# Corded pool cleaning robot

**Who needs it.** Owners of private pools up to 12 m long want floor, walls and waterline cleaned without standing by. The robot is dropped in, runs by itself from a poolside supply, and is lifted out by hand.

**Volume and cost**
- 20,000 a year
- Factory cost at most 180 euros without supply and cable, for a shop price near 700 euros

**Cleaning**
- Cleans floors, climbs walls and works along the waterline, on tile, concrete and liner
- Loosens settled dirt and algae, and holds back fine silt as well as leaves
- Filters at least 12 m³ of water an hour
- Travels at 0.2 m/s or more, and changes its heading by itself
- Holds at least 2 litres of debris

**Handling**
- At most 520 × 450 × 450 mm, standing on the pool floor
- At most 10.5 kg without its cable
- Lifted out full of water: 200 N on whatever the owner holds
- Debris is emptied without tools and without turning the robot over

**Must connect to**
- Our poolside supply: 29 V DC, 6.3 A
- Our 18 m two-core floating cable, 8 mm across
- The cable can be replaced without opening any dry space
- At most 150 W in normal cleaning

**Environment and safety**
- Chlorinated or salt water, 13 to 35 °C; sun between uses
- IP68, at 3 m depth
- No 12 mm finger reaches the pump's moving parts during cleaning

**Open**
- Layout, materials, processes and suppliers

## Design

## What the pool asks for

The hard case is the wall. There the robot's weight no longer presses it on, so something else must, and what it weighs under water has to be small. Foam floats trim it to about 5.5 N heavy. The other cases are 200 N on the handle, 0.3 bar of water on everything dry, and a stalled drive.

## A jet through the middle

An upright pump draws water in below and blows it out of the top, so one motor both filters and presses the robot on. It stands midway between two rollers 312 mm apart. Halfway toward one roller, that roller would take three quarters of the push and the other would lose grip.

At 20 m³/h, an estimate, water leaves the 57 mm outlet at 2.2 m/s and pushes with 12 N (1,000 × 0.00556 × 2.18). It may be nearer 17 N, as much of the stream will keep to the grille's inner windows. At 12 N, climbing needs a friction of 5.5 / 12 = 0.46.

The propeller is 67 mm across in a 70 mm duct. At 0.08 bar the water takes 8,000 × 0.00556 = 44 W. The motor gives 0.3 N m at 2,800 rpm, or 88 W, so the propeller must be 50 percent efficient.

A filter bag underneath would mean turning the robot over. Two cassettes hang under lids instead, front and rear of the motors, and each lifts out after its one button is pressed. A flap over each intake keeps the debris in.

## One drive motor that also steers

Two gearmotors would steer simply. A second one adds 0.91 kg to a 9.5 kg robot, which leaves less than 0.1 kg under the 10.5 kg limit. Two end to end are 237 mm long and would take the board's place in the dry box. They also cost a second H-bridge. The cost aim settles it: one gearmotor.

It drives only the right half of each roller. The left half follows through a floating spacer with dogs. Each face has 360 − 36 − 15 = 309 degrees of lost motion, 618 in all. At a reversal, sprung shoes hold the left halves while the right halves turn, and the robot swings. With the rollers skidding sideways I expect up to 30 degrees. A gyroscope times the reversals.

Each shoe presses with 40 N at 29 mm radius. With a friction of 0.15 it holds 0.17 N m. With the jet at 17 N and a friction of 0.8, the floor can turn each half with 0.19 N m (22.5 / 4 × 0.8 × 0.042), so the shoes may slip.

## From pinion to foam

Belts would need tensioners and would carry gravel into their teeth. A 19-tooth pinion, two 22-tooth idlers and a 20-tooth wheel reach each roller, all module 2.5 with 0.4 mm backlash for sand. Both rollers turn the same way, at 55 × 19 / 20 = 52 rpm. On 84 mm foam that is 0.23 m/s.

At a friction of 0.8 the rollers can pull 0.8 × (5.5 + 17) = 18 N, which is 0.76 N m. The shoes add 0.34 N m. The motor gives 3 × 20 / 19 = 3.2 N m, which leaves room for the brush and gritty gears. Stalled at 4 N m, it puts 168 N on the pinion's teeth (4 / 0.02375). A plain bush beside the pinion carries the shaft, in a cast cap whose 20 mm nose sits in the chassis wall.

The idlers are acetal and the pinion glass-filled nylon. The rollers turn on stainless 10 mm axles, in nylon bushes and the wheels' own acetal bores, running wet.

A fine gear band on one idler turns a crank at 4 Hz, which rocks a brush under the floor by 21 degrees each way. Its tips reach 0.3 m/s on the fast stroke, quicker than the robot travels.

## Dry, and not too hot

One box holds both motors and the board, so only two shafts, one socket and four self-sealing screws pass its walls. It is moulded in glass-filled PBT. The pump motor takes 125 W and loses 37 W; the gearmotor loses about 17 W at full load. Plastic would keep that in, so each motor is bolted to a die-cast aluminium plate that the water washes. The same plates centre the motors in their seals.

The cover's 3 mm O-ring sits in a 2.3 mm groove, a 23 percent squeeze, with hard faces to stop on. At 3 m the long walls should bow about 1.4 mm; the pump's can leaves them about 1.7 mm.

## Two plastics that shrink differently

The outer skin is ASA for the sun. The chassis is glass-filled polypropylene for stiffness, and shrinks by a different amount. Tight seats at all four corners would fight, so the duct centres the shell on two pins of the box cover. The shell's 8.4 mm bosses stand in 10 × 9 mm collars, with 0.8 mm of play each way across the robot and 0.3 mm along it.

## The handle

The handle has foam inside and floats upright. Its stems slide in slots and lock in steps of 2.6 degrees, up to 13 degrees askew, so that its lift draws the robot sideways along the waterline.

Each 13 mm acetal stem takes 100 N about 29 mm outside its rail. That is 2.9 N m on a 207 mm³ section: 14 MPa.

## Tools for 20,000 a year

At this volume the plastic pieces are injection moulded. Left and right, front and rear are half turns of each other, so one tool each makes the lids, cassette tops, baskets, side plates, side covers and bulkheads. Only the bumpers need a mirrored tool. Axles are sawn bar, cloths and flat seals are die-cut, and floats are foamed in moulds.

Motors, seals, O-rings, connectors, bristle strip and screws are bought.

## Cable and wiring

The cable passes a split grommet, is clamped to the motor box and plugs into a keyed socket in its wall. Inside, three unlike plugs prevent wrong connections. The pump's leads have a loop, so the cover can lie beside the box while it is plugged in.

## Building and opening it

The motor unit is closed first, then screwed to the chassis. Bulkheads, brush and gears follow, then the right side plate, the rollers on their axles, and the left plate with its shoes. The finished shell comes down with its duct over the box cover's pins and takes four screws from below. The cassettes can go in last, as their catches ride over the duct's lip. Repair runs in reverse.

## Against the brief

- **Volume:** met; even the six axle bushes a robot leave a one-cavity mould over four minutes for each (525,600 / 120,000).
- **Cost:** not costed; quotes must show the 180 euros before release. One drive motor, moulded gears and shared tools serve it.
- **Size:** met, about 468 × 396 × 394 mm of 520 × 450 × 450 on the pool floor, where the handle floats upright.
- **Mass:** not shown until the first robot is weighed; the parts budget gives 9.5 kg of the 10.5.
- **Speed:** 0.23 m/s at 29 V, against 0.2, but not shown behind 18 m of cable, whose voltage drop must be worked out from its core size.
- **Debris:** met, about 2.3 litres in the baskets alone, against 2.
- **Emptying:** met; each cassette lifts out after one press, and its basket unclips by hand.
- **Supply and cable:** met; with the shell off, the cable unplugs from outside the dry box. At the drive's current limit the motors take 5.9 of the 6.3 A (4.3 + 1.6).
- **Finger safety:** met; the grille's widest gap is about 8.5 mm, too narrow for a 12 mm finger, and filters cover the intakes. With a cassette out and the supply still on, the 32 mm gap between the duct's lip and the box cover would let a hand reach the propeller from below. So 16 pins cast on the cover and the duct's two legs stand in it all round, with at most 10.9 mm between them. The water passes them at about 0.87 m/s (0.00556 / 0.0064), so they may cost up to 0.004 of the 0.08 bar (500 × 0.87² = 380 Pa), and with it some flow and push.
- **Filtered flow:** to be tested. About a fifth of the flow may leak past the filters, which leaves 16 m³/h.
- **Silt and algae:** to be tested with the microfibre cloth and the brush.
- **Walls and waterline:** to be tested with little debris aboard, where a slippery liner may still defeat it. If it does, the floats must grow or the foam grip better. With a kilogram of sand aboard the need is missed at the estimated 12 N, and the robot will probably stay on the floor. That sand adds 6.1 N under water, so even at a friction of 0.8 the jet must push with 11.6 / 0.8 = 14.5 N. If it gives only 12 N, the pump would need about 166 W instead of 125 (125 × (14.5 / 12)^1.5), over the 150 W limit. Before release the buyer must say whether the walls may wait until such a load is emptied; a no means a new pump and a higher limit, unless the jet proves strong enough. The model doesn't have such a pump.
- **Heading:** to be tested on rough floors, with drag springs of more than 44 N (0.19 / (0.15 × 0.029)); the model has 40 N.
- **Power:** to be tested. The pump leaves 25 W for the drive; if normal travel needs more, the controller must slow the pump. At full drive torque the total is 160 W.
- **IP68 at 3 m:** to be tested. Much deeper, or with 0.3 mm of warp and creep, the walls would rest on the pump's can, and the box would need ribs.
- **200 N lift:** to be tested. The stems see 14 MPa, and each shell screw 50 N. The prying on the lock rails' screws, 49 mm inside the load, must be worked out first.
- **Water and sun:** to be tested for ageing. Salt water can eat the painted A380 castings at their machined bores and pit the 304 springs and push-on clips, so a low-copper alloy with sealed surfaces and 316 steel must replace them.

The H-bridge's heat must also be measured on the first board, and both motors' temperatures in 35 °C water. The box is thick beside its O-ring groove, so the first mouldings need a check for sink there.

design.py (build123d, millimetres) builds the pieces and their assembly, and ends with product, the parts list, where each made piece names the folder of its shop programs. Its other words: bodies: what moves as one, the first standing still; joins: how the copies of a body hold; joints: a tree, each at 0 in the pose drawn; after: joints that move first; holds_by: the pair that keeps a setting, or hand, or load; flexible: thin and springy; stops: copies that meet at the end of a range; loops: pins that close a linkage; couples: gears, screws, belts and cables; followers: pushed along until they touch; rolls: how it runs on the floor; springs: their two ends; cables: drawn only; order: each copy with the way it comes from, and how far; show: about six seconds of the product at work; comes_out: pulls right out; along: threaded on before the wire is fixed; pushed: stays until it is moved on; carries: the load of its use; yearly: how many are made in a year; spec: the ratings, loads, sizes and flows of such a product; drives: what moves each axis; tools: tool points with their payload. Part 1 of 3:

FILE: design.py
"""Corded pool cleaning robot. x runs along the rollers, the front is -y, and the gears lie on the +x side."""

import math
from copy import deepcopy
from functools import cache

from build123d import *
from build123d.topology import SkipClean


DRAFT = 1
WALL = 3  # shell and chassis
THIN = 2.5  # lids, covers and handle
SMALL, MEDIUM, LARGE = 2.9, 3.5, 4.2  # thread-forming screws
PILOT = {SMALL: 2.3, MEDIUM: 2.8, LARGE: 3.3}
CLEAR = {SMALL: 3.2, MEDIUM: 3.9, LARGE: 4.6}

# Shell: two lobes, each a cone under a dome, and a round waist between them
RIM_Z, DOME_TOP = 80, 266
DOME_ARCS = ((162, 53), (270, 88))  # radius, and the slope at which each arc of the middle line ends
CROWN_R, CROWN_TILT = 820, 32
LOBE_Y, LOBE_R, LOBE_LEAN = -140, 186, 7.5
WAIST_Z, WAIST_R = 82, 199.5
SHELL_EDGE_R = 6
SKIRT_Z, BEAD_TOP, BEAD_PROUD, BEAD_HALF = 84, 96, 1.4, 179  # the lower edge clears the rollers, and has a bead
SKIRT_ARCH = [(150, SKIRT_Z), (125, 91), (99, 102), (60, 115), (0, 122)]  # behind the side cover
DISH_Z, DISH_R, DISH_OVAL, DISH_DEPTH = 253, 44, (80, 53), 14
OUTLET_R, NOZZLE_R, SPIGOT_HIGH = 35, 28.5, 3  # the duct, the ring under the grille, and its spigot in the duct
SLOT_Z, SLOT_HALF, SLOT_HIGH = 168, 49, 13.8
SHELL_SCREW, SHELL_POST_Z = (171.5, 65.5), 124  # a driver passes between the gears' posts
CABLE_X, CABLE_D, WELL_Z, GROMMET_D = -120, 8, 227, 22  # the plug passes the grommet's hole

# Lids. Outlines are (x, y) on the dome, from the front's middle round to the back's.
SEAM = [(0, -153.5), (50, -152), (100, -146.5), (130, -142), (146, -137), (151, -127), (150.5, -112), (145, -93), (134, -70), (119, -50), (103, -34), (91, -27.5), (79, -30), (62, -38.5), (36, -48.5), (0, -53)]
SEAM_GAP, SEAM_BEVEL = 0.7, 22
LEDGE, LEDGE_THICK = 4, 2.2
PANEL = [(0, -144), (50, -142), (95, -137.5), (120, -133), (131, -125), (132, -110), (126, -89), (115, -70), (102, -57), (84, -56), (50, -68), (0, -74)]
PANEL_DEPTH, PANEL_SLOPE = 2.5, 68
BROW_Y, BROW_R, BROW_Z, BROW_LEAN = 18, 130, 235, 14  # the curved step across the lid
PAD_AT, PAD_R = (0, -27, -1), 250  # the crown round the button
FINGER_HALF, FINGER_TOP, FINGER_SILL = 40, 228, (209.5, 214)
BUTTON_Y, BUTTON_D, BUTTON_TOP, BUTTON_SEAT = -96, 20, 244, 231
LID_SCREWS = [(30, -73, 227), (51, -99, 212)]

# Grille and bumpers
GRILLE_R, GRILLE_RIM, GRILLE_HIGH = 43, 3.5, 15
GRILLE_RINGS = ((6, 26.5), (28.5, 36))
SPOKES, SPOKE_WIDE = 16, 1.8
GRILLE_SCREWS, GRILLE_SEAT = [(27.5, 27.5), (-27.5, -27.5)], 3
BUMPER_AT, BUMPER_R, BUMPER_TIP_R, BUMPER_LONG, BUMPER_LEAN = (157, -71, 212), 15.5, 3, 52, 11
BUMPER_SEAT_X = 150

# Side covers
COVER_TOP = [(150, 71), (129, 88), (99, 106), (60, 119), (0, 126)]
NOSE, NOSE_R = (148, 41), 22
COVER_X, COVER_BOW, COVER_BACK, COVER_EDGE_R = 214, 1700, 188, 9
COVER_SILL = [(148, 14), (132, 26), (48, 26), (31, 42)]
COVER_NOTCH = (191.5, 126, 141)  # x, and the y where it starts and runs out
COVER_SCREW, COVER_PIN = (25.5, 91), (147, 41)
COVER_POST_X, COVER_PIN_D, COVER_PIN_TAPER = 199, 4, 3.5

# Handle. Rows are z, x of the inner face, x of the seam, x of the cover's face, half width.
ARM = [(160, 203, 217, 224, 11.5), (215, 201, 216.5, 225.5, 13), (259, 197, 216, 226, 15), (308, 187, 212, 223.5, 19), (350, 168, 200, 216, 29.5), (378, 155, 190, 208, 41.5), (405, 142, 180, 198, 55)]
ARM_EDGE_R, GRIP_EDGE_R, GRIP_BLEND_R = 2.5, 2.2, 6
ARM_COVER_EDGE_R, ARM_COVER_CROWN, ARM_COVER_WALL = 7, 9, 2
CREST_Z, CREST_RISE, CREST_X, CREST_R = 382, 12.5, 190, 55
GRIP_HALF, GRIP_WIDEST = 21, 374
GRIP = [(0, 350), (45, 349.5), (90, 347.5), (135, 342.5), (180, 336), (230, 328)]  # x, underside
RIDGES, RIDGE_PITCH, RIDGE_HIGH = 10, 13, 2.4
HUB = [(188, 9), (195, 9.7), (204, 15.8), (217, 16.3), (228, 16)]  # x, radius
HUB_BORE, HUB_SEAT_X, HUB_STOP_X = 10.8, 199, 215
HUB_BUTTON_D, HUB_BUTTON_X = 27, (219, 230.5, 234)  # its skirt, ceiling and crown
ARM_SCREWS, ARM_SEAT_D, ARM_SEAT_LIP = [(310, 205), (215, 208)], 6, 0.09  # z and seat

# Rollers
AXLE_Y, AXLE_Z = 156, 42
FOAM_D, FOAM_GRIP, FOAM_X, SPACER_D = 84, 1, (8, 137), 44
TUBE_X, TUBE_R, TUBE_FLANGE_R, TUBE_RIBS, TUBE_RIB_X, TUBE_DRAFT = (8, 149), 23.5, 31, 16, 116, 0.6
WHEEL_X = (143, 149, 160, 181, 184.5)  # spigot, gear, lugs, flange, its outer face
LUGS, LUG_ROOT_R, LUG_TIP_R, FLANGE_R, FLANGE_DISH_R = 12, 28, 31.5, 35.5, 23
AXLE_D, AXLE_END, AXLE_CHAMFER, AXLE_PLAY = 10, 203.5, 1.5, 0.3  # the side covers shut it in
HUB_D, BUSH_D, BUSH_FLANGE, BUSH_LONG = 18, 13, 1.8, 9
KEYS, KEY_WIDE, FLOOD_D, FLOOD_R = 4, 3.6, 7, 14.5  # the flood holes let the air out of the rollers

# Steering. The gears turn the right half of each roller, which takes the left half along through two dogs, each with 309 degrees of lost motion.
# At each reversal the drag shoes hold the left halves until the dogs meet again, and the robot swings round them by up to 30 degrees.
# The controller times the reversals by the gyroscope.
DOG_R, DOG_ANGLE, DOG_HIGH, DOG_WALL, DOG_ROOT_R = (11, 19.5), 36, 6, 2.2, 1.2  # on the tube; one dog bears the stalled drive
SPACER_DOG_ANGLE = 15
DRAG_Y, DRAG_D, DRAG_LONG, DRAG_SEAT_X = 127, 10, 10, 201

# Gears
MODULE, BACKLASH, GEAR_X = 2.5, 0.16, (150.5, 158.5)  # the backlash is in modules
PINION_TEETH, IDLER_TEETH, WHEEL_TEETH = 19, 22, 20
DRIVE_Z, TRAIN_DIP = 62, -7
POST_D, POST_END = 10, 162
GUARD_Y, GUARD_Z, GUARD_SCREW_Y = 70, (19.5, 42), 25
GUARD_STEPS = [((141.5, 170), 58.5), ((150, 159), 63.5), ((165, 180), 45)]  # x and half width: under the idlers, up to the wheel's teeth, beside the lever

# Vibrating brush. A fine band on one idler turns a crank five times as fast, and its pin rocks the brush by 21 degrees each way at 4 Hz.
FINE_MODULE, BAND_TEETH, CRANK_TEETH, CRANK_SHIFT, CRANK_DIP = 1.25, 50, 10, 0.4, -32
BAND_X, CRANK_X, LEVER_X = (160, 166.5), (152.5, 161, 167.5, 170), (170.5, 175.5)  # the crank's hub, teeth, web and face
THROW, CRANK_PIN_D, STUD_D, STUD_X = 8.5, 5, 4, (143.5, 169.5)
BRUSH_Z, BRUSH_R, BRUSH_RIB, BRUSH_HALF = 22, 4.5, 2.6, 131
STRIP_WIDE, STRIP_Z, BRISTLES_THICK = 3.2, (-1.3, -5.3), 1.2
CRUSH_RIBS, CRUSH_PITCH, CRUSH_D, CRUSH_PROUD = 7, 40, 1.2, 0.2  # pairs of ribs in the groove, which grip the strip's steel back
SADDLE_X, SADDLE_WIDE, SADDLE_SCREW_Y = 139, 8, 12.5

# Chassis and side plates
FLOOR_Z, DECK_Z, TUB_X, TUB_Y, TUB_LEAN = 28, 90, 144, 106.5, 13
PLATE_X = 187.5
AXLE_BOSS_HIGH, PLATE_RIB_HIGH, PLATE_RIB_THICK, PLATE_RIB_PITCH, PLATE_RIB_Y = 6, 9, 2.2, 12, 60  # two ribs back each axle's boss against the drag spring
SHELL_POST_D, SHELL_WELL_D = 14.8, 10.8  # the well lets the screw's head follow the shell's boss
SHELL_COLLAR_WIDE, SHELL_COLLAR_HIGH, SHELL_COLLAR_DRAFT, SHELL_COLLAR_LEAD = (12.4, 9), 2.5, 2, 0.7  # outside and inside
SHELL_HOLE_WIDE, SHELL_SLOT = 4.9, 1  # collars and screw holes are this much longer than wide, across the robot
INTAKE_X, INTAKE_Y, COLLAR_Z, SPOUT_Z = 95, (-92, -77.5), 16, 47
INTAKE_SEAL, INTAKE_SEAL_EDGES = 5.5, (9.5, 1.8)  # its free thickness, and its edges round the intake
FLOOR_RIB = (128, 46, 47)  # half length, y and top
RIM_TOP, RIM_BOTTOM, RIM_SCREW_Y, RIM_SEAT_Z, RIM_RANGE = 22, 9, -53, 46, (-3, 6)
RIM_BOSS_Z, RIM_CUP_D, RIM_CUP_Z = 57, 12.2, 39.5
DRAIN_X, DRAIN_Y, DRAIN_PITCH, DRAIN_PEG_Y, CLIP_PEG_D = 90, 31, 20, 18, 4
DECK_EDGE = [(0, -174.9), (177, -159.5)]
FLOAT_Y, FLOAT_TOP, FLOAT_PEG = -135, 154, (80, -150)  # the floats leave it level, and about 5.5 N heavy under water
SIDE_FLOAT_X, SIDE_FLOAT_Y, SIDE_FLOAT_PEGS = (177, 159, 166), (50, 88, 133), [(30, 117), (-30, 117)]  # its middle, bridges and ends
FLOAT_PEG_D, FLOAT_PEG_LONG, FLOAT_GRIP = 4, 16, 0.4

# Suction chamber. Bulkheads shut out the handle's slots and the arches, and the cassette tops' pockets the finger windows.
SHUT_GAP = 0.3
BULKHEAD_X, BULKHEAD_SCREW, BULKHEAD_POST_Z, BULKHEAD_RIB_Z, BULKHEAD_LUG = (135, 137.5), (150, 58), 105, 147, (36, 211)
POCKET_HALF, POCKET_Y = 41, (-116.2, -86.6)

# Motor box. Each motor is bolted by its face to an aluminium casting that centres it in its seal and passes its heat to the water.
BOX_X, BOX_HALF, BOX_Z, BOX_R, BOX_WALL, BOX_DRAFT, BOX_FLANGE, BOX_FLANGE_THICK = (-102, 122), 44.5, (35, 188), 12, 3.5, 0.8, 10, 4.5
BOX_SCREW_OUT, BOX_SCREW_X, BOX_DOWEL_D = 5.3, (-65, -15, 35, 85), 4
BOX_FEET = [(x, y) for x in (42, -42) for y in (30, -30)]
GASKET_CORD, GASKET_GROOVE = 3, (4, 2.3)
BOX_BEAD_PROUD, BOX_BEAD_DEEP, BOX_BEAD_ROOT_R = 4, 6, 3  # the bead carries the full wall round the gasket's groove
SEAL_D, SEAL_WIDE, MOTOR_THREAD = 19, 7, (4, 7.5, 9.5)  # M4, its tapped and its drilled depth
FINS_Y, FIN_HIGH, DUCT_PIN_X, DUCT_PIN_D, DUCT_PIN_TOP, DUCT_FOOT_Z = (29.5, 40), 5, 47, 6.2, 206, 194
PUMP_GUARD, PUMP_GUARD_D, PUMP_GUARD_TOP = [(36.6, 13), (30.4, 24.6), (20.2, 34.5), (7, 39.5)], 4.4, 222  # a quarter of the pins that keep fingers from the propeller; the duct's legs stand in the ring's two wide gaps
SOCKET_Z, SOCKET_D, SOCKET_FLAT, CLAMP_Z = 108, 16, 7.2, 160
GEARMOTOR_D, GEARMOTOR_X, GEARMOTOR_BOSS, GEARMOTOR_PCD = 42, (10.5, 78.5, 129), (25, 2), 35
CAP_X, CAP_SCREW, CAP_NOSE_D = (GEARMOTOR_X[2], 133.5, 141, 147), 22, 20  # face, flange, shoulder and nose
CAP_RING, CAP_GROOVE, CAP_BUSH = (45, 2), (2.7, 1.5), (12, 8)  # O-ring's bore and cord; its groove's width and depth; the bush's seat
DRIVE_SHAFT_D, DRIVE_FLATS, DRIVE_FLAT_X, DRIVE_END, SHAFT_CHAMFER = 10, (1.5, 1.5), 149, 160, 0.8
PUMP_D, PUMP_Z, PUMP_BOSS, PUMP_SCREW = 76, (97, 184, BOX_Z[1]), (30, 5.5), (42, 21)  # can, flange and its top
PILOT_ROOM = 0.5  # over each motor's boss
PUMP_SHAFT_D, PROPELLER_Z, PROPELLER_D, BLADES = 8, (229, 243), 67, 3
BOARD_AT, BOARD_SIZE, BOARD_THICK, BOARD_HOLE = (-54, 0, 51), (76, 64), 1.6, (33, 27)
# Three unlike plugs, which can't be swapped. Rows are the place, the pins' pitch, the holes and the plug's height.
HEADERS = {"supply": ((-25, 0), 5, 1.8, 18), "pump": ((-2, 24), 3.96, 1.7, 16), "drive": ((-2, -24), 2.5, 1, 10)}  # XT30, JST VH, JST XH

# Cassettes and their catches
BASKET_Z, BASKET_X, BASKET_BACK, BASKET_FRONT, BASKET_WALL = (35, 164), (107, 110), (-64.5, -63), (-99.5, -129), 2
BASKET_RIM, BASKET_RIB, BASKET_RIB_Z = 4, 4, (50, 159)
WINDOWS, WINDOW_WIDE, WINDOW_RIB, WINDOW_Z = 6, 28.5, 5, (67, 153)
CLOTH = (204, 96, 0.5)
THROAT_Z, FLAP_AT, FLAP_HALF, FLAP_REACH, FLAP_OPEN = 52, (0, -70.6, 55), 104.8, 25.4, 75
GUIDE_Y, GUIDE_X, GUIDE_TOP, FORK_HIGH = -83, 113, 70, 26
HOOK_X, HOOK_Y, HOOK_WIDE, BARB_WIDE, HOOK_Z, HOOK_TAIL = 116, -97, 22, 12, 149, 15
BARB_DEEP, BARB_HIGH = 2, 7
POCKET_Z, SHELF_HALF, SHELF_Y = 203, 8.6, -104
CATCH_Z, CATCH_HIGH, CATCH_HALF, CATCH_NOSE = 216, 7, 7, -53.8
CATCH_SPRING_Y, KEEPER_R, KEEPER_Z = (-81, -65), 57, CATCH_Z + CATCH_HIGH + 0.6
WEDGE_ANGLE, WEDGE_Y, WEDGE_TIP, WEDGE_THICK = 35, -95.2, 219, 3  # from upright; its back runs down the post that takes the catch's thrust
BUTTON_TRAVEL, BUTTON_SPRING_Y, BUTTON_CEILING = 6, -91.6, 241

# Handle locks
RAIL_R, RAIL_Z, RAIL_HALF, RAIL_SCREW = (161, 164), (149, 185), 59, (144, 48)
RAIL_TOP = RAIL_Z[1] + WALL
DIAGONAL, NOTCH_ANGLE = 13, 2.6
STEM_D, SHOE_X, SHOE_HALF, CARRIER_WAIST_X = 13, 157.5, 9, 178
LOCK_PIN_D, LOCK_PIN_X, LOCK_PIN_CHAMFER, LOCK_SEAT, LOCK_TRAVEL = 5, 150, 0.4, 7.5, 4


def tan(angle):
    return math.tan(math.radians(angle))


def polar(radius, angle):
    return radius * math.cos(math.radians(angle)), radius * math.sin(math.radians(angle))


def corners(x, y):
    return [(sx * x, sy * y) for sx in (1, -1) for sy in (-1, 1)]


def both_ways(rows):
    """Rows that end on the middle line, and their mirror images beyond it."""
    return rows + [(-row[0], *row[1:]) for row in rows[::-1] if row[0]]


def both_sides(points):
    """Points on the +y side, and their mirror images back on the -y side."""
    return points + [(x, -y) for x, y in points[::-1]]


def spline(points, **how):
    return Edge.make_spline([Vector(point) for point in points], **how)


def runs(points):
    return [sum(math.dist(a, b) for a, b in zip(points[:k], points[1:])) for k in range(len(points))]


def closed(*edges):
    """A wire through the edges, with straight lines over the gaps between them."""
    chain = []
    for edge, following in zip(edges, edges[1:] + edges[:1]):
        chain.append(edge)
        if (edge @ 1 - following @ 0).length > 1e-6:
            chain.append(Edge.make_line(edge @ 1, following @ 0))
    return Wire(chain)


def shifted(points, by):
    """The points of a flat curve, moved to its left by one distance or by one each."""
    curve = spline(points)
    ways = [curve.tangent_at(Vector(point)) for point in points]
    steps = by if isinstance(by, list) else [by] * len(points)
    return [(u - way.Y * step, v + way.X * step) for (u, v), way, step in zip(points, ways, steps)]


def peg(at, way, d, length, draft=DRAFT):
    """A round pin that starts with diameter d and narrows along its way."""
    plane = Plane(at, z_dir=way)
    return Solid.make_cone(d / 2, d / 2 - length * tan(draft), length, plane) if draft else Solid.make_cylinder(d / 2, length, plane)


def block(xs, ys, zs, r=0, draft=DRAFT):
    """A box with corner radius r that has its sizes at zs[0] and narrows toward zs[1]."""
    def rim(z, less):
        wire = Wire.make_rect(abs(xs[1] - xs[0]) - 2 * less, abs(ys[1] - ys[0]) - 2 * less)
        wire = wire.fillet_2d(r - less, wire.vertices()) if r else wire
        return wire.translate((sum(xs) / 2, sum(ys) / 2, z))
    return Solid.make_loft([rim(zs[0], 0), rim(zs[1], abs(zs[1] - zs[0]) * tan(draft))], ruled=True)


def box(xs, ys, zs):
    return Solid.make_box(*(abs(b - a) for a, b in (xs, ys, zs)), Plane((min(xs), min(ys), min(zs))))


def turned(points, axis=Axis.Z):
    """A solid of revolution about z or x, from (radius, place along the axis) corners."""
    corner = (lambda r, h: (r, 0, h)) if axis == Axis.Z else (lambda r, h: (h, 0, -r))
    return Solid.revolve(Face(Wire.make_polygon([corner(*point) for point in points])), 360, axis)


def half_turn(shape):
    return deepcopy(shape).rotate(Axis.Z, 180)


UP, DOWN, OUT, IN = (0, 0, 1), (0, 0, -1), (1, 0, 0), (-1, 0, 0)


# ---- The skin. Each body takes a depth: 0 is the outside, a wall's thickness the room under it.

@cache
def dome(depth=0):
    """The front dome: two tangent arcs, swept across the robot on a large radius."""
    (top_r, bend), (low_r, end) = DOME_ARCS
    way = lambda slope: Vector(0, *polar(1, 90 + slope))
    top = Vector(0, 0, DOME_TOP - top_r)
    low = top + way(bend) * (top_r - low_r)
    arcs = [Edge.make_three_point_arc(*(centre + way(slope) * (r - depth) for slope in (a, (a + b) / 2, b))) for centre, r, a, b in ((top, top_r, -15, bend), (low, low_r, bend, end))]
    axis = Axis(top + way(CROWN_TILT) * (top_r - CROWN_R), way(CROWN_TILT + 90))
    section = Face(closed(*arcs, Edge.make_line((0, -100, 0), (0, 50, 0))))
    return Solid.revolve(section.rotate(axis, -18), 36, axis)


def lobe(depth=0):
    return peg((0, LOBE_Y, RIM_Z - 10), UP, 2 * (LOBE_R - depth + 10 * tan(LOBE_LEAN)), 210, LOBE_LEAN).rotate(Axis((0, LOBE_Y, 0), UP), -90)


def waist(depth=0):
    return Solid.make_sphere(WAIST_R - depth, Plane((0, 0, WAIST_Z), x_dir=(0, 1, 0), z_dir=UP), -6, 62)


def front_half(reach=0):
    return box((-250, 250), (-250, reach), (RIM_Z - reach, 300))


@cache
def hull(depth=0):
    """The front half of the shell's body; a room runs a little past the rim and the middle."""
    with BuildPart() as body:
        add(dome(depth))
        add(lobe(depth), mode=Mode.INTERSECT)
        if not depth:
            fillet(ShapeList(edge for face in body.faces().filter_by(GeomType.TORUS) for edge in face.edges() if edge.geom_type == GeomType.BSPLINE and abs(edge.center().X) > 50), SHELL_EDGE_R)
        add(waist(depth) & dome(depth + SHELL_EDGE_R))
        add(front_half(depth), mode=Mode.INTERSECT)
    return body.solid()


@cache
def on_dome(x, y):
    """The point of the dome above (x, y), and its normal."""
    return max(dome().find_intersection_points(Axis((x, y, 300), DOWN)), key=lambda hit: hit[0].Z)


def bevelled(outline, grow, slope, above, below, depth=0):
    """A plug through the dome along an outline: grown by grow, its side leaning slope from the dome's normal."""
    hits = [on_dome(*point) for point in both_ways(outline)[:-1] + [both_ways(outline)[-1]]]
    steps = runs([tuple(point) for point, _ in hits + hits[:1]])
    curve = spline([point for point, _ in hits], periodic=True, parameters=steps)
    spots = [(point, normal, curve.tangent_at(point).cross(normal).normalized()) for point, normal in hits]
    outer, inner = ([p + n * (high - depth) + t * (grow + high * tan(slope)) for p, n, t in spots] for high in (above, -below))
    way = Vector(0, -1, 1.2).normalized()
    top, bottom = max(p.dot(way) for p in outer) + 20, min(p.dot(way) for p in inner) - 3
    rings = [[p + way * (top - p.dot(way)) for p in outer], outer, inner, [p + way * (bottom - p.dot(way)) for p in inner]]
    return Solid.make_loft([Wire([spline(ring, periodic=True, parameters=steps)]) for ring in rings], ruled=True)


def seam(grow):
    return bevelled(SEAM, grow, SEAM_BEVEL, 4, 6.5)


# ---- Shell, lids and what sits on them

def dish(depth=0):
    floor = Wire.make_circle(DISH_R + depth, Plane.XY.offset(DISH_Z - depth))
    mouth = Wire.make_ellipse(DISH_OVAL[0] + 1.5 * depth, DISH_OVAL[1] + 0.8 * depth, Plane.XY.offset(DISH_Z + DISH_DEPTH - depth))
    return Solid.make_loft([floor, mouth], ruled=True)


def skirt_arch():
    line = [(-250, y, z) for y, z in both_ways(SKIRT_ARCH)]
    under = [Edge.make_line((-250, -250, SKIRT_Z), (-250, -250, 0)), Edge.make_line((-250, 250, 0), (-250, 250, SKIRT_Z))]
    return Solid.extrude(Face(closed(spline(line), *under)), (500, 0, 0))


def slot_along_x(half, high, xs):
    """A level slot at the handle's height, wider toward xs[1]."""
    with BuildPart() as slot:
        with BuildSketch(Plane.YZ.offset(xs[1])):
            with Locations((0, SLOT_Z)):
                SlotOverall(2 * half + 0.4, high + 0.4)
        extrude(amount=xs[0] - xs[1], taper=math.degrees(math.atan(0.3 / (xs[1] - xs[0]))))
    return slot.solid()


def shell_side_holes():
    """The handle's slot and the bumpers' screw holes on the +x side."""
    _, y, z = BUMPER_AT
    return [slot_along_x(SLOT_HALF, SLOT_HIGH, (165, 186))] + [peg((BUMPER_SEAT_X - 2, s * y, z), OUT, CLEAR[SMALL], 36, -0.5) for s in (1, -1)]


def hanging_boss(x, y, z, screw, high):
    """A boss that hangs down to z. Cut from a room, it ends at the wall above, and so does its pilot hole."""
    return peg((x, y, z), UP, 2 * screw, high, -0.7) - peg((x, y, z), UP, PILOT[screw] + 0.15, high, 0.6)


def chassis_boss(x, y):
    """Past the screw's tip, its pilot hole tapers off into the steep wall."""
    d, deep = PILOT[LARGE] + 0.15, 18
    pilot = [peg((x, y, SHELL_POST_Z), UP, d, deep, 0.6), peg((x, y, SHELL_POST_Z + deep), UP, d - 2 * deep * tan(0.6), 15, 5)]
    return peg((x, y, SHELL_POST_Z), UP, 2 * LARGE, 45, -0.7) - pilot


def shell_room():
    (x, y, z), (lug_y, lug_z) = BUMPER_AT, BULKHEAD_LUG
    with BuildPart() as room:
        add(hull(WALL))
        add(seam(2.5) - dome(THIN + LEDGE_THICK), mode=Mode.SUBTRACT)
        add([dish(WALL), peg((0, 0, DISH_Z - WALL), DOWN, 2 * OUTLET_R - 0.7, SPIGOT_HIGH, 2) - peg((0, 0, DISH_Z - WALL), DOWN, 2 * NOZZLE_R + 1, SPIGOT_HIGH, -50)], mode=Mode.SUBTRACT)
        for s in (1, -1):  # bosses for the chassis and the lock rails, lugs behind the bulkheads, seats for the bumpers' screws
            add([chassis_boss(s * SHELL_SCREW[0], -SHELL_SCREW[1]),
                 block((s * (BULKHEAD_X[0] - 8), s * BULKHEAD_X[0]), (-lug_y - 1.2, -lug_y + 1.2), (lug_z + 22, lug_z)),
                 hanging_boss(s * RAIL_SCREW[0], -RAIL_SCREW[1], RAIL_TOP, MEDIUM, 35),
                 block((s * (BUMPER_SEAT_X - 0.4), s * (x + 15)), (y - 3.8, y + 3.8), (z + 28, z - 3.5), draft=0.7)], mode=Mode.SUBTRACT)
    return room.solid()


def bead():
    """It runs along the front edge, and sinks into the corners."""
    levels = (SKIRT_Z - 1, (SKIRT_Z + BEAD_TOP) / 2, BEAD_TOP)
    def rim(x, proud):
        low, middle, top = (min((point for point, _ in dome().find_intersection_points(Axis((x, -300, z), (0, 1, 0)))), key=lambda point: point.Y) for z in levels)
        inward = Vector(0, 1, 0)
        return closed(Edge.make_three_point_arc(low - inward * proud, middle - inward * proud, top + inward * 0.4), Edge.make_line(top + inward * 2, low + inward * 2))
    rows = [(BEAD_HALF, -0.3), (BEAD_HALF - 7, 0.7 * BEAD_PROUD), (BEAD_HALF - 25, BEAD_PROUD), (BEAD_HALF - 55, BEAD_PROUD), (BEAD_HALF / 3, BEAD_PROUD), (0, BEAD_PROUD)]
    return Solid.make_loft([rim(*row) for row in both_ways(rows)])


def shell_outside():
    with BuildPart() as body:
        add([hull(), bead()])
        add([seam(0) - dome(THIN + 0.05), dish()], mode=Mode.SUBTRACT)
    return body.solid()


def cable_well():
    return peg((CABLE_X, 0, WELL_Z - WALL), UP, 33, 34, -2) & waist(WALL / 2)


def shell_top_holes():
    """The cable's well and hole, the outlet, the grille's screw holes, and notches that let the catches pass the ledges."""
    notch = block((-CATCH_HALF - 1, CATCH_HALF + 1), (-62, CATCH_NOSE + 0.45), (DISH_Z + 5, DISH_Z - 7))
    return [peg((CABLE_X, 0, WELL_Z), UP, 27, 40, -2), peg((CABLE_X, 0, WELL_Z + 1), DOWN, GROMMET_D + 0.1, 6), peg((0, 0, DISH_Z + 1), DOWN, 2 * NOZZLE_R + 0.2, 6),
            *(peg((*at, DISH_Z + 1), DOWN, CLEAR[SMALL] + 0.1, 6) for at in GRILLE_SCREWS), notch, half_turn(notch)]


def doubled(half):
    return half.fuse(half_turn(half), glue=True)


def make_shell():
    with BuildPart() as half:
        add(shell_outside())
        add([skirt_arch(), seam(-LEDGE)], mode=Mode.SUBTRACT)
        add(shell_room(), mode=Mode.SUBTRACT)
    with BuildPart() as shell:
        add(doubled(half.solid()))
        add(cable_well())
        add([*shell_top_holes(), *shell_side_holes(), *map(half_turn, shell_side_holes())], mode=Mode.SUBTRACT)
    return shell.part


def lid_body(depth=0):
    brow = peg((0, BROW_Y, BROW_Z - 60), UP, 2 * (BROW_R - depth + 60 * tan(BROW_LEAN)), 110, BROW_LEAN)
    with BuildPart() as body, SkipClean():
        add(dome(depth), clean=False)
        add(Solid.make_sphere(PAD_R - depth, Plane(PAD_AT, z_dir=OUT, x_dir=DOWN)) & box((-85, 85), (-124, -70), (190, 260)))
        add(bevelled(PANEL, 0, PANEL_SLOPE, 1, 3.2, depth + PANEL_DEPTH / 2 - 0.5) - dome(depth + PANEL_DEPTH) - brow, mode=Mode.SUBTRACT)
    return body.solid()


def finger_window():
    def rim(y, grow):
        half, (middle, end) = FINGER_HALF + grow, FINGER_SILL
        wire = closed(Edge.make_three_point_arc((-half, y, end - grow), (0, y, middle - grow), (half, y, end - grow)), Edge.make_line((half, y, FINGER_TOP + grow), (-half, y, FINGER_TOP + grow)))
        return Face(wire).fillet_2d(2 + grow, wire.vertices()).outer_wire()
    return Solid.make_loft([rim(-101, -0.2), rim(-135, 0.4)], ruled=True)


def button_hole():
    return peg((0, BUTTON_Y, BUTTON_SEAT), UP, BUTTON_D + 0.4, 20, -0.6)


def lid_room():
    inside = lid_body(THIN)
    with BuildPart() as room, SkipClean():
        add(inside, clean=False)
        # the button's guide, bosses for the cassette top, ribs over the catch, and one that shuts the finger pocket behind the button
        add([peg((0, BUTTON_Y, BUTTON_SEAT), UP, BUTTON_D + 4.4, 20, -1),
             *(hanging_boss(s * x, y, z, MEDIUM, 28) for x, y, z in LID_SCREWS for s in (1, -1)),
             *(block((s * 4.4, s * 6.4), (-83, -64), (256, CATCH_Z + CATCH_HIGH + 0.3), draft=0.6) for s in (1, -1)),
             block((-8.8, 8.8), (-84.3, -82.2), (256, CATCH_Z + CATCH_HIGH + 0.3), draft=0.6)], mode=Mode.SUBTRACT)
    return room.solid()


def make_lid():
    outside, room = lid_body(), lid_room()
    with BuildPart() as lid, SkipClean():
        add(outside, clean=False)
        add(seam(-SEAM_GAP), mode=Mode.INTERSECT)
        add(room, mode=Mode.SUBTRACT)
        add([button_hole(), finger_window()], mode=Mode.SUBTRACT)
    return lid.part


def cap(r, rim, top):
    arc = Edge.make_tangent_arc((0, 0, top), OUT, (r, 0, rim))
    return Solid.revolve(Face(closed(arc, Edge.make_line((r + 0.1, 0, 0), (0, 0, 0)))), 360, Axis.Z)


def make_grille():
    with BuildPart() as grille:
        add(cap(GRILLE_R, GRILLE_RIM, GRILLE_HIGH))
        fillet(grille.edges().filter_by(GeomType.CIRCLE).filter_by(lambda edge: abs(edge.center().Z - GRILLE_RIM) < 0.01), 1.5)
        add(cap(GRILLE_R - 2.4, GRILLE_RIM - 1, GRILLE_HIGH - THIN), mode=Mode.SUBTRACT)
        add([peg((*at, 0), UP, 16, 14, -1) & cap(GRILLE_R - 1, GRILLE_RIM - 0.5, GRILLE_HIGH - 1) for at in GRILLE_SCREWS])
        with BuildSketch() as windows:
            for inner, outer in GRILLE_RINGS[::-1]:
                Circle(outer)
                Circle(inner, mode=Mode.SUBTRACT)
            with PolarLocations(0, SPOKES // 2, 180 / SPOKES, 180):
                Rectangle(2 * GRILLE_R, SPOKE_WIDE, mode=Mode.SUBTRACT)
            with Locations(*GRILLE_SCREWS):
                Circle(8.3, mode=Mode.SUBTRACT)
        extrude([face for face in windows.faces() if face.area > 25], GRILLE_HIGH, dir=UP, mode=Mode.SUBTRACT)
        add([peg((*at, GRILLE_SEAT), UP, 12, 14, -2) for at in GRILLE_SCREWS], mode=Mode.SUBTRACT)
        add([peg((*at, 0), UP, CLEAR[SMALL], 4, -1) for at in GRILLE_SCREWS], mode=Mode.SUBTRACT)
    return grille.part


def teardrop(depth=0):
    """Half a turned drop, on a drafted skirt that runs back into the shell."""
    plane = Plane(BUMPER_AT, x_dir=(0, 1, 0), z_dir=(polar(1, BUMPER_LEAN)[0], 0, polar(1, BUMPER_LEAN)[1]))
    def side(less):
        head, tip, low = BUMPER_R - less, BUMPER_TIP_R - less, BUMPER_TIP_R - BUMPER_LONG
        slope = math.degrees(math.asin((head - tip) / -low))
        neck, foot = polar(head, -slope), Vector(0, low) + Vector(polar(tip, -slope))
        return [Edge.make_three_point_arc((0, head), (head, 0), neck), Edge.make_line(neck, foot), Edge.make_three_point_arc(foot, Vector(0, low) + Vector(polar(tip, -50)), (0, low - tip))]
    def outline(less):
        return plane * Wire(side(less) + [edge.mirror(Plane.YZ) for edge in side(less)])
    drop = plane * Solid.revolve(Face(closed(*side(depth))), -180, Axis.Y)
    return drop.fuse(Solid.make_loft([outline(depth), outline(depth - 0.7).translate((-22, 0, 0))], ruled=True))


def make_bumper():
    x, y, z = BUMPER_AT
    with BuildPart() as bumper:
        add(teardrop())
        add(teardrop(2), mode=Mode.SUBTRACT)
        add(peg((x - 8, y, z), OUT, 2 * SMALL, 30, -1) & teardrop(1))
        add(peg((x - 8, y, z), OUT, PILOT[SMALL] + 0.2, 22, 0.5), mode=Mode.SUBTRACT)
        add(hull(), mode=Mode.SUBTRACT)
    return bumper.part


def make_bumper_mirrored():
    with BuildPart() as bumper:
        add(mirror(make_bumper(), Plane.XZ, mode=Mode.PRIVATE))
    return bumper.part


# ---- Side covers

def cover_outline(x, depth):
    y, z = NOSE
    r = NOSE_R - depth
    brow = (y + polar(NOSE_R, 42)[0], z + polar(NOSE_R, 42)[1])
    top = [(x, *point) for point in shifted(both_ways([brow] + COVER_TOP), depth)]
    top[0], top[-1] = ((x, s * (y + polar(r, 42)[0]), z + polar(r, 42)[1]) for s in (1, -1))
    arch = spline(top, tangents=[(0, *polar(1, 132)), (0, *polar(1, 228))], parameters=runs(both_ways([brow] + COVER_TOP)))
    return closed(arch, Edge.make_three_point_arc(top[-1], (x, -y - r, z), (x, -y, z - r)), Edge.make_three_point_arc((x, y, z - r), (x, y + r, z), top[0]))


def cover_sill(depth, lean=1.5):
    """What lies under the cover's lower edge."""
    def rim(x, grow):
        line = [Vector(x, y, z) for y, z in [(COVER_SILL[0][0], 0)] + both_ways(COVER_SILL) + [(-COVER_SILL[0][0], 0)]]
        wire = Wire.make_polygon([point + Vector(0, math.copysign(0.4 * grow, point.Y), grow) for point in line])
        return Face(wire).fillet_2d(12, [vertex for vertex in wire.vertices() if abs(vertex.Y) < 60]).outer_wire()
    return Solid.make_loft([rim(x, depth + (x - COVER_X + 10) * tan(lean)) for x in (160, 220)], ruled=True)


def cover_face(depth):
    return peg((COVER_X - COVER_BOW, 0, 0), UP, 2 * (COVER_BOW - depth), 200, 0).rotate(Axis((COVER_X - COVER_BOW, 0, 0), UP), 180)


def cover_body(depth=0):
    with BuildPart() as body:
        add(Solid.make_loft([cover_outline(x, depth + (x - COVER_BACK) * tan(2)) for x in (165, 220)], ruled=True))
        add(cover_face(depth), mode=Mode.INTERSECT)
        fillet(body.faces().sort_by(Axis.X)[-1].edges(), COVER_EDGE_R - depth)
        add(cover_sill(depth), mode=Mode.SUBTRACT)
    return body.solid()


def cover_trim():
    """What the cover's rim keeps clear of: the wheels and gears below, the shell above."""
    x, start, end = COVER_NOTCH
    with BuildPart() as room:
        with BuildSketch(Plane.XY.offset(RIM_Z - 10)):
            with BuildLine():
                ThreePointArc((179.5, -84), (196, 0), (179.5, 84))
                Polyline(both_sides([(179.5, 84), (180, 100), (185.5, start), (x, start + 0.3), (COVER_BACK, end), (COVER_BACK, 200), (100, 200)]))
            make_face()
        extrude(amount=90)
        add(box((100, COVER_BACK), (-200, 200), (-20, RIM_Z)))
    return room.solid()


def cover_screws():
    return [(s * COVER_SCREW[0], COVER_SCREW[1]) for s in (1, -1)]


def cover_pins():
    return [(s * COVER_PIN[0], COVER_PIN[1]) for s in (1, -1)]


def make_side_cover():
    with BuildPart() as cover:
        add(cover_body())
        add([peg((COVER_X - 14, s * NOSE[0], NOSE[1]), OUT, 41, 14, 20) & cover_face(-1.2) for s in (1, -1)])
        add(cover_body(THIN), mode=Mode.SUBTRACT)
        add(cover_trim(), mode=Mode.SUBTRACT)
        add([peg((COVER_POST_X, y, z), OUT, 9.6, 16, -1) & cover_face(1) for y, z in cover_screws()])
        add([peg((COVER_POST_X, y, z), OUT, 7.4, 16, -0.6) & cover_face(1) for y, z in cover_pins()])
        add([peg((COVER_POST_X, y, z), OUT, COVER_PIN_D + 0.3, 16, COVER_PIN_TAPER) for y, z in cover_pins()], mode=Mode.SUBTRACT)
        add([peg((COVER_POST_X + THIN, y, z), OUT, 5.9, 16, -1) for y, z in cover_screws()], mode=Mode.SUBTRACT)
        add([peg((COVER_POST_X, y, z), OUT, CLEAR[SMALL], 4, -1) for y, z in cover_screws()], mode=Mode.SUBTRACT)
    return cover.part


# ---- Handle

def crest(x):
    return CREST_Z + CREST_RISE * (x / CREST_X) ** 2


def under_crest(tops):
    """All that lies under the handle's arched top, through (x, z of its ridge) rows."""
    def rim(x, z):
        y, drop = polar(CREST_R, 20)
        return closed(Edge.make_three_point_arc((x, y, z - CREST_R + drop), (x, 0, z), (x, -y, z - CREST_R + drop)), Edge.make_line((x, -y, 100), (x, y, 100)))
    return Solid.make_loft([rim(*top) for top in tops])


def arm_slab(column, grow=0, crown=0):
    """All that lies inside a column of ARM, moved out by grow and crowned across the arm."""
    line = shifted([(row[column], row[0]) for row in ARM], -grow)
    def rim(y):
        return closed(spline([(x + crown * (y / 40) ** 2, y, z) for x, z in line], parameters=runs(line)), Edge.make_line((60, y, line[-1][1]), (60, y, line[0][1])))
    return Solid.make_loft([rim(y) for y in (-70, 0, 70)]) if crown else Solid.extrude(Face(rim(-70)), (0, 140, 0))


def arm_sides(depth, lean):
    """The arm's width, widening toward the seam by lean degrees."""
    def rim(x):
        line = shifted([(row[4] + (x - row[2]) * tan(lean), row[0]) for row in ARM], depth)
        steps = [row[0] for row in ARM]
        return closed(spline([(x, y, z) for y, z in line], parameters=steps), spline([(x, -y, z) for y, z in line[::-1]], parameters=[-z for z in steps[::-1]]))
    return Solid.make_loft([rim(x) for x in (135, 235)], ruled=True)


def grip(rows):
    """The grip's trough through (x, half width, underside) rows; the crest cuts its top."""
    def rim(x, half, bottom):
        deep = GRIP_WIDEST - bottom
        line = [(half - 1.5, 410), (half - 0.3, 388), (half, GRIP_WIDEST), (0.9 * half, GRIP_WIDEST - 0.5 * deep), (0.56 * half, GRIP_WIDEST - 0.88 * deep), (0, bottom)]
        return closed(spline([(x, y, z) for y, z in both_ways(line)], parameters=[0, 22, 36, 50, 62, 74, 86, 98, 112, 126, 148]))
    return Solid.make_loft([rim(*row) for row in rows])


def core_taper(x):
    """Wall that the grip gains toward its middle, as its cores taper."""
    return 1.2 * (1 - x / 140)


def grip_room(depth, reach):
    rows = [(x or 1.2, GRIP_HALF - depth - core_taper(x), z + depth - 0.5 + max(core_taper(x), 0) / 2) for x, z in GRIP]
    return grip(rows) & box((0, reach), (-50, 50), (300, 420))


def room_top(depth):
    return under_crest([(x, crest(x) - depth - core_taper(x) * (1 - x / 235)) for x in (0, 60, 120, 180, 235)])


def hub_room():
    r = HUB_BORE / 2
    line = [(0, 187), (r, 187), (r + 0.1, HUB_SEAT_X), (8.8, HUB_SEAT_X), (9, HUB_SEAT_X + 1.5), (12.2, 205), (12.4, HUB_STOP_X), (HUB_BUTTON_D / 2 + 0.2, HUB_STOP_X), (HUB_BUTTON_D / 2 + 0.45, 235), (0, 235)]
    return turned(line, Axis.X).translate((0, 0, SLOT_Z))


def arm_room():
    with BuildPart() as room:
        add(arm_sides(THIN, 1.5))
        add(arm_slab(1, THIN, 3), mode=Mode.SUBTRACT)
        add(grip_room(THIN, 200))
        add(room_top(THIN), mode=Mode.INTERSECT)
        add(box((0, 240), (-70, 70), (SLOT_Z + 6, 420)), mode=Mode.INTERSECT)
        add(peg((HUB[0][0], 0, SLOT_Z), OUT, 34.2, 55), mode=Mode.SUBTRACT)
    return room.solid()


def arm_screw_holes():
    return [peg((x - 24, 0, z), OUT, CLEAR[SMALL] - 0.6, 30, -0.7) for z, x in ARM_SCREWS]


def moulded_handle():
    with BuildPart() as arm:
        add(arm_sides(0, 1.5))
        add(arm_slab(1, 0, 3), mode=Mode.SUBTRACT)
        fillet([edge for edge in arm.edges() if edge.length > 200 and edge.center().X < 220], ARM_EDGE_R)
        add(arm_slab(2), mode=Mode.INTERSECT)
        add(box((0, 240), (-70, 70), (0, SLOT_Z + 6)), mode=Mode.SUBTRACT)
    with BuildPart() as handle:
        add(grip([(x, GRIP_HALF, z) for x, z in both_ways(GRIP[::-1])]) & box((-183, 183), (-50, 50), (300, 420)))
        add([arm.solid(), half_turn(arm.solid())])
        add(under_crest([(x, crest(x)) for x in (-235, -120, 0, 120, 235)]), mode=Mode.INTERSECT)
        fillet([edge for edge in handle.edges() if 140 < abs(edge.center().X) < 178 and abs(edge.center().Y) < 5], GRIP_BLEND_R)
        top = max((face for face in handle.faces() if abs(face.center().X) < 1), key=lambda face: face.center().Z)
        fillet([edge for edge in top.edges() if abs(edge.center().Y) > 10], GRIP_EDGE_R)
        ridge = Solid.make_torus(12, 6, Plane((0, 0, 0), x_dir=(0, 1, 0), z_dir=IN), major_angle=180)
        add([ridge.translate((x, 0, GRIP[0][1] - (x / 58) ** 2 - RIDGE_HIGH + 18)) for x in ((k - (RIDGES - 1) / 2) * RIDGE_PITCH for k in range(RIDGES))])
        hub = turned([(0, HUB[0][0]), *((r, x) for x, r in HUB), (0, HUB[-1][0])], Axis.X).translate((0, 0, SLOT_Z))
        add([hub, half_turn(hub)])
        for room in (arm_room(), hub_room()):
            add([room, half_turn(room)], mode=Mode.SUBTRACT)
        cups = [peg((x + THIN, 0, z), IN, 10, 26, -1) - arm_slab(1, THIN / 2, 3) for z, x in ARM_SCREWS]
        add(cups + [half_turn(cup) for cup in cups])
        add(arm_screw_holes() + [half_turn(hole) for hole in arm_screw_holes()], mode=Mode.SUBTRACT)
    return handle.part


def make_handle():
    with BuildPart() as handle:
        add(moulded_handle())
        r = ARM_SEAT_D / 2
        seats = [turned([(0, x - 24), (r, x - 24), (r, x - ARM_SEAT_LIP), (0, x - ARM_SEAT_LIP + r * tan(20))], Axis.X).translate((0, 0, z)) for z, x in ARM_SCREWS]
        add(seats + [half_turn(seat) for seat in seats], mode=Mode.SUBTRACT)  # the screws' wells end in the drill's point
    return handle.part


def arm_cover_body(depth=0):
    top = Plane((ARM[-2][2] - 6, 0, crest(ARM[-2][2] - 6) - depth - CREST_R), x_dir=(0, 1, 0), z_dir=(1, 0, -tan(3)))
    with BuildPart() as body:
        add(arm_sides(depth, -9))
        add(arm_slab(3, -depth, -ARM_COVER_CROWN), mode=Mode.INTERSECT)
        add(box((100, 260), (-70, 70), (top.origin.Z + 25, 450)) - Solid.make_cylinder(CREST_R, 200, top.offset(-100)), mode=Mode.SUBTRACT)
        fillet([edge for edge in body.edges() if edge.center().X > 195 and edge.length > 75 and edge.center().Z > 200], ARM_COVER_EDGE_R - depth)
    return body.solid()


def make_arm_cover():
    with BuildPart() as cover:
        add(arm_cover_body())
        add(arm_cover_body(ARM_COVER_WALL) - [hanging_boss(-z, 0, x + THIN, SMALL, 40).rotate(Axis.Y, 90) for z, x in ARM_SCREWS], mode=Mode.SUBTRACT)
        add([box((0, 240), (-70, 70), (0, SLOT_Z + 6)), peg((210, 0, SLOT_Z), OUT, 2 * HUB[3][1] + 0.4, 20, -DRAFT)], mode=Mode.SUBTRACT)
        add(arm_slab(2) - [peg((x + THIN, 0, z), OUT, 4 * SMALL, 40, 0) for z, x in ARM_SCREWS], mode=Mode.SUBTRACT)
    return cover.part


def make_handle_float():
    with BuildPart() as plug:
        add(grip_room(THIN - 0.2, 150))
        add(room_top(THIN - 0.2), mode=Mode.INTERSECT)
        add(box((0, 4), (-50, 50), (300, 420)), mode=Mode.SUBTRACT)
    return plug.part


# ---- Handle locks. Carrier, lock and button lie along x, about the handle's pivot.

def rail_slot():
    half = RAIL_R[1] * polar(1, DIAGONAL)[1] + STEM_D / 2 * polar(1, DIAGONAL)[0]
    return slot_along_x(half, STEM_D + 0.6, (150, 170))

def make_lock_rail():
    (inner, outer), (low, high) = RAIL_R, RAIL_Z
    notches = round(DIAGONAL / NOTCH_ANGLE)
    with BuildPart() as rail:
        add(turned([(inner - 16, high), (inner, high), (inner + 0.45, low), (outer - 0.5, low), (outer, RAIL_TOP), (inner - 16, RAIL_TOP)]))
        add(block((BULKHEAD_X[1] + 1.5, 200), (-RAIL_HALF, RAIL_HALF), (RAIL_TOP, low - 1)), mode=Mode.INTERSECT)
        tooth = block((SHOE_X + 0.3, inner + 1), (-2, 2), (high, SLOT_Z + SHOE_HALF + 0.4))
        add([tooth.rotate(Axis.Z, (k + 0.5) * NOTCH_ANGLE) for k in range(-notches - 1, notches + 1)])
        add([rail_slot(), *(peg((RAIL_SCREW[0], s * RAIL_SCREW[1], RAIL_TOP), DOWN, CLEAR[MEDIUM] + 0.1, WALL) for s in (1, -1))], mode=Mode.SUBTRACT)
    return rail.part


def along_x(solid):
    """A solid drawn along z, laid along x: its x becomes y, its y becomes z."""
    return Plane.YZ * solid


def make_handle_carrier():
    shoulder = HUB[0][0] - 0.3
    with BuildPart() as carrier:
        with BuildSketch():
            Circle(RAIL_R[0] - 0.3)
            with Locations((SHOE_X, 0)):
                Rectangle(10, 22, align=(Align.MIN, Align.CENTER), mode=Mode.INTERSECT)
        extrude(amount=SHOE_HALF, both=True)
        add(peg((SHOE_X, 0, 0), OUT, STEM_D + 0.1, shoulder - SHOE_X, 0.6))
        add(peg((shoulder, 0, 0), OUT, HUB_BORE - 0.25, HUB_SEAT_X - shoulder - 0.3, 0.6))
        add([along_x(block((s * 7, s * 9.4), (-6, 6), (SHOE_X, SHOE_X - 8.5), draft=0.6)) for s in (1, -1)])
        add([peg((CARRIER_WAIST_X, 0, 0), way, LOCK_PIN_D + 0.2, 24, -0.6) for way in (IN, OUT)], mode=Mode.SUBTRACT)
    return carrier.part


def make_handle_lock():
    with BuildPart() as lock:
        add(along_x(block((-6.75, 6.75), (-6.75, 16.4), (SHOE_X, SHOE_X - WALL), 2)))
        add(peg((SHOE_X - WALL, 0, 0), IN, 2 * LOCK_PIN_D, SHOE_X - WALL - LOCK_PIN_X + THIN))
        add(along_x(block((-1.4, 1.4), (SHOE_HALF + 0.8, 16.2), (SHOE_X, SHOE_X + 3), draft=3)))
        add(peg((LOCK_PIN_X, 0, 0), OUT, LOCK_PIN_D - 0.08, LOCK_SEAT, 0), mode=Mode.SUBTRACT)
    return lock.part


def make_lock_pin():  # knurled at both ends and drawn plain
    with BuildPart() as pin:
        with BuildSketch(Plane.YZ):
            Circle(LOCK_PIN_D / 2)
        extrude(amount=HUB_BUTTON_X[1] - LOCK_PIN_X)
        chamfer(pin.edges().filter_by(GeomType.CIRCLE), LOCK_PIN_CHAMFER)
    return pin.part


def crowned(r, skirt, rim, crown):
    """A button along z: a drafted skirt under a low crown."""
    with BuildPart() as button:
        with BuildSketch(Plane.XZ):
            with BuildLine():
                Polyline((0, crown), (0, skirt), (r, skirt), (r - (rim - skirt) * tan(DRAFT), rim))
                TangentArc((0, crown), (r - (rim - skirt) * tan(DRAFT), rim), tangent=(1, 0))
            make_face()
        revolve()
        fillet(button.edges().filter_by(GeomType.CIRCLE).filter_by(lambda edge: abs(edge.center().Z - rim) < 0.01), 1.5)
    return button.solid()


def make_lock_button():
    skirt, ceiling, crown = HUB_BUTTON_X
    with BuildPart() as button:
        add(along_x(crowned(HUB_BUTTON_D / 2, skirt, crown - 1.8, crown)))
        add(peg((skirt, 0, 0), OUT, HUB_BUTTON_D - 4.4, ceiling - skirt, 0.6), mode=Mode.SUBTRACT)
        add(peg((ceiling, 0, 0), IN, 2 * LOCK_PIN_D, LOCK_SEAT))
        add(peg((ceiling, 0, 0), IN, LOCK_PIN_D - 0.08, LOCK_SEAT, 0), mode=Mode.SUBTRACT)
    return button.part


def coil(spring):
    with BuildPart() as tube:
        with BuildSketch():
            Circle(spring["outer"] / 2)
            Circle(spring["outer"] / 2 - spring["wire"], mode=Mode.SUBTRACT)
        extrude(amount=spring["fitted_length"])
    return tube.part


LOCK_SPRING = {"wire": 1, "outer": 14, "active_coils": 7, "free_length": 42, "fitted_length": HUB_BUTTON_X[1] - HUB_SEAT_X}
CATCH_SPRING = {"wire": 0.5, "outer": 6.4, "active_coils": 7, "free_length": 23, "fitted_length": CATCH_SPRING_Y[1] - CATCH_SPRING_Y[0]}
BUTTON_SPRING = {"wire": 0.5, "outer": 6.4, "active_coils": 8, "free_length": 25, "fitted_length": BUTTON_CEILING - CATCH_Z - CATCH_HIGH}
DRAG_SPRING = {"wire": 1, "outer": 6.6, "active_coils": 8, "free_length": 20.5, "fitted_length": DRAG_SEAT_X - WHEEL_X[-1] - THIN}  # 40 N
RIM_SPRING = {"wire": 0.7, "outer": 8, "active_coils": 10, "free_length": 33, "fitted_length": RIM_SEAT_Z - RIM_TOP}


def make_lock_spring():
    return coil(LOCK_SPRING)


def make_catch_spring():
    return coil(CATCH_SPRING)


def make_button_spring():
    return coil(BUTTON_SPRING)


def make_drag_spring():
    return coil(DRAG_SPRING)


def make_rim_spring():
    return coil(RIM_SPRING)


# ---- Rollers and gears, each along x

def gear(teeth, module=MODULE, shift=0, addendum=1):
    """Involute teeth at 20 degrees, the first on the sketch's x axis."""
    pitch = module * teeth / 2
    base, middle = pitch * math.cos(math.radians(20)), pitch + shift * module
    root, tip, thick = middle - 1.25 * module, middle + addendum * module, module * ((math.pi - BACKLASH) / 2 + 2 * shift * tan(20))
    involute = lambda r: math.degrees(math.tan(math.acos(base / r)) - math.acos(base / r))
    half = lambda r: math.degrees(thick / 2 / pitch) + involute(pitch) - involute(max(r, base))
    edges = []
    for k in range(teeth):
        at = lambda r, side: polar(r, 360 * k / teeth + side * half(r))
        edges += [Edge.make_line(at(root, -1), at(base, -1)), Edge.make_three_point_arc(at(base, -1), at(middle, -1), at(tip, -1)),
                  Edge.make_three_point_arc(at(tip, 1), at(middle, 1), at(base, 1)), Edge.make_line(at(base, 1), at(root, 1))]
    return Face(closed(*edges))


def root_r(teeth):
    return MODULE * (teeth / 2 - 1.25)


def hexagon(across):
    return Face(Wire.make_polygon([polar(across / math.sqrt(3), 60 * k) for k in range(6)]))


def round_about(solid, count, start=0):
    return [solid.rotate(Axis.X, start + 360 * k / count) for k in range(count)]


def axle_bore(small, large):
    """A running fit on the axle, drafted toward a lead-in at its large end."""
    r, way = (AXLE_D + AXLE_PLAY) / 2, math.copysign(1, large - small)
    wide = r + abs(large - small) * tan(0.6)
    return turned([(0, small), (r, small), (wide, large - 0.8 * way), (wide + 0.7, large), (0, large)], Axis.X)


def bush_seat(x, way):
    return peg((x, 0, 0), way, BUSH_D - 0.1, BUSH_LONG, -0.6)


def flood_holes(x, way, deep):
    return round_about(peg((x, FLOOD_R, 0), way, FLOOD_D, deep), 4, 45)


def dog(root, tip, radii=DOG_R, angle=DOG_ANGLE, wall=0):
    """A sector about +y that stands along x, or less a wall its hollow."""
    cos = polar(1, angle / 2)[0]
    def rim(x, less):
        flank = [(y, y * tan(angle / 2) - less / cos) for y in (radii[0] * cos + less, radii[1] * cos - less)]
        return Wire.make_polygon([(x, y, z) for y, z in both_sides(flank)])
    return Solid.make_loft([rim(root, wall), rim(tip, wall + abs(tip - root) * tan(0.6))], ruled=True)


def dog_hollow():
    return dog(TUBE_X[0] + THIN, TUBE_X[0] - DOG_HIGH + THIN, wall=DOG_WALL)


def wheel_keys(play=0):
    """Keys on the wheel's spigot, or with play their notches in the tube."""
    half = KEY_WIDE / 2 + play
    return round_about(along_x(block((TUBE_R - THIN - 1, TUBE_R - 0.2 + 5 * play), (-half, half), (WHEEL_X[1], WHEEL_X[0] - 3 * play))), KEYS)


def make_foam_sleeve():
    inner, outer = FOAM_X
    with BuildPart() as sleeve:
        with BuildSketch(Plane.YZ.offset(inner)):
            Circle(FOAM_D / 2)
        extrude(amount=outer - inner)
        fillet(sleeve.edges().filter_by(GeomType.CIRCLE), 1.5)
        add(peg((TUBE_X[1], 0, 0), IN, 2 * TUBE_R - FOAM_GRIP, TUBE_X[1], TUBE_DRAFT), mode=Mode.SUBTRACT)
    return sleeve.part


def make_roller_tube():
    inner, outer = TUBE_X
    with BuildPart() as tube:
        add(peg((outer, 0, 0), IN, 2 * TUBE_R, outer - inner, TUBE_DRAFT))
        add(peg((outer, 0, 0), IN, 2 * TUBE_FLANGE_R, WALL))
        fillet(tube.edges().filter_by(GeomType.CIRCLE).sort_by(SortBy.RADIUS)[-2], 1.2)
        rib = Solid.make_loft([Plane.YZ.offset(x) * Wire.make_rect(2 * high, wide).translate((TUBE_R - 1.5, 0, 0)) for x, high, wide in ((outer - WALL, 4.5, 3), (TUBE_RIB_X, 1.4, 2))], ruled=True)
        add(round_about(rib, TUBE_RIBS, 180 / TUBE_RIBS))
        add([peg((outer, 0, 0), IN, 2 * (TUBE_R - THIN), outer - inner - THIN, TUBE_DRAFT), *wheel_keys(0.1)], mode=Mode.SUBTRACT)
        add([peg((inner, 0, 0), OUT, HUB_D, BUSH_LONG), dog(inner, inner - DOG_HIGH)])
        end_wall = tube.faces().filter_by(Plane.YZ).sort_by(Axis.X)[1]
        fillet(end_wall.inner_wires()[0].edges(), DOG_ROOT_R)
        add([bush_seat(inner, OUT), dog_hollow(), *flood_holes(inner + THIN, IN, THIN)], mode=Mode.SUBTRACT)
    return tube.part


def lugs(root, tip, foot, top):
    corner = lambda r, half, k: Vector(math.sqrt(r * r - half * half), half).rotate(Axis.Z, 360 * k / LUGS)
    return Face(closed(*(edge for k in range(LUGS) for edge in (
        Edge.make_line(corner(tip, -top, k), corner(tip, top, k)),
        Edge.make_three_point_arc(corner(root, foot, k), corner(root, 0, k + 0.5), corner(root, -foot, k + 1))))))


def make_end_wheel():
    spigot, band, lug, flange, _ = WHEEL_X
    with BuildPart() as wheel:
        extrude(Plane.YZ.offset(flange) * lugs(LUG_ROOT_R, LUG_TIP_R, 3.8, 2.6), flange - lug, dir=IN, taper=0.6)
        extrude(Plane.YZ.offset(lug) * gear(WHEEL_TEETH), lug - band, dir=IN, taper=0.5)
        add([peg((band, 0, 0), IN, 2 * (TUBE_R - THIN) + 0.06, band - spigot, TUBE_DRAFT), *wheel_keys()])
        chamfer(wheel.edges().filter_by(GeomType.CIRCLE).group_by(Axis.X)[0], 0.5)
        extrude(Plane.YZ.offset(flange) * lugs(LUG_ROOT_R - 2.2, LUG_TIP_R - 2.2, 2, 1), flange - lug - THIN, dir=IN, taper=0.6, mode=Mode.SUBTRACT)
        add(turned([(0, spigot + THIN), (18.6, spigot + THIN), (18.7, band + 1), (19.2, band + 3), (19.4, lug + THIN), (0, lug + THIN)], Axis.X), mode=Mode.SUBTRACT)
        add(peg((spigot, 0, 0), OUT, AXLE_D + 5.8, 20))
        add([axle_bore(spigot, spigot + 20), *flood_holes(spigot + THIN, IN, THIN)], mode=Mode.SUBTRACT)
    return wheel.part


def make_wheel_flange():
    *_, inner, outer = WHEEL_X
    spigot, floor, hub = LUG_ROOT_R - 2.17, outer - 2 * THIN, PLATE_X - BUSH_FLANGE
    with BuildPart() as flange:
        add(peg((inner, 0, 0), OUT, 2 * FLANGE_R, outer - inner))
        fillet(flange.edges().filter_by(GeomType.CIRCLE).sort_by(Axis.X)[-1], 1.5)
        add(turned([(0, inner), (spigot, inner), (spigot - 0.05, inner - 4.5), (spigot - 0.5, inner - 5), (spigot - 2, inner - 5), (spigot - 2.1, floor), (0, floor)], Axis.X))
        add(round_about(along_x(block((spigot - 1, spigot + 2.2), (-1.2, 1.2), (inner, inner - 4))), KEYS))  # they enter the wheel's hollow lugs
        add(peg((outer, 0, 0), IN, 2 * FLANGE_DISH_R, THIN, 35), mode=Mode.SUBTRACT)
        add([peg((floor, 0, 0), OUT, HUB_D, hub - floor), peg((floor, 0, 0), IN, HUB_D, floor + BUSH_LONG - hub)])
        add([bush_seat(hub, IN), *flood_holes(floor, OUT, THIN)], mode=Mode.SUBTRACT)
    return flange.part
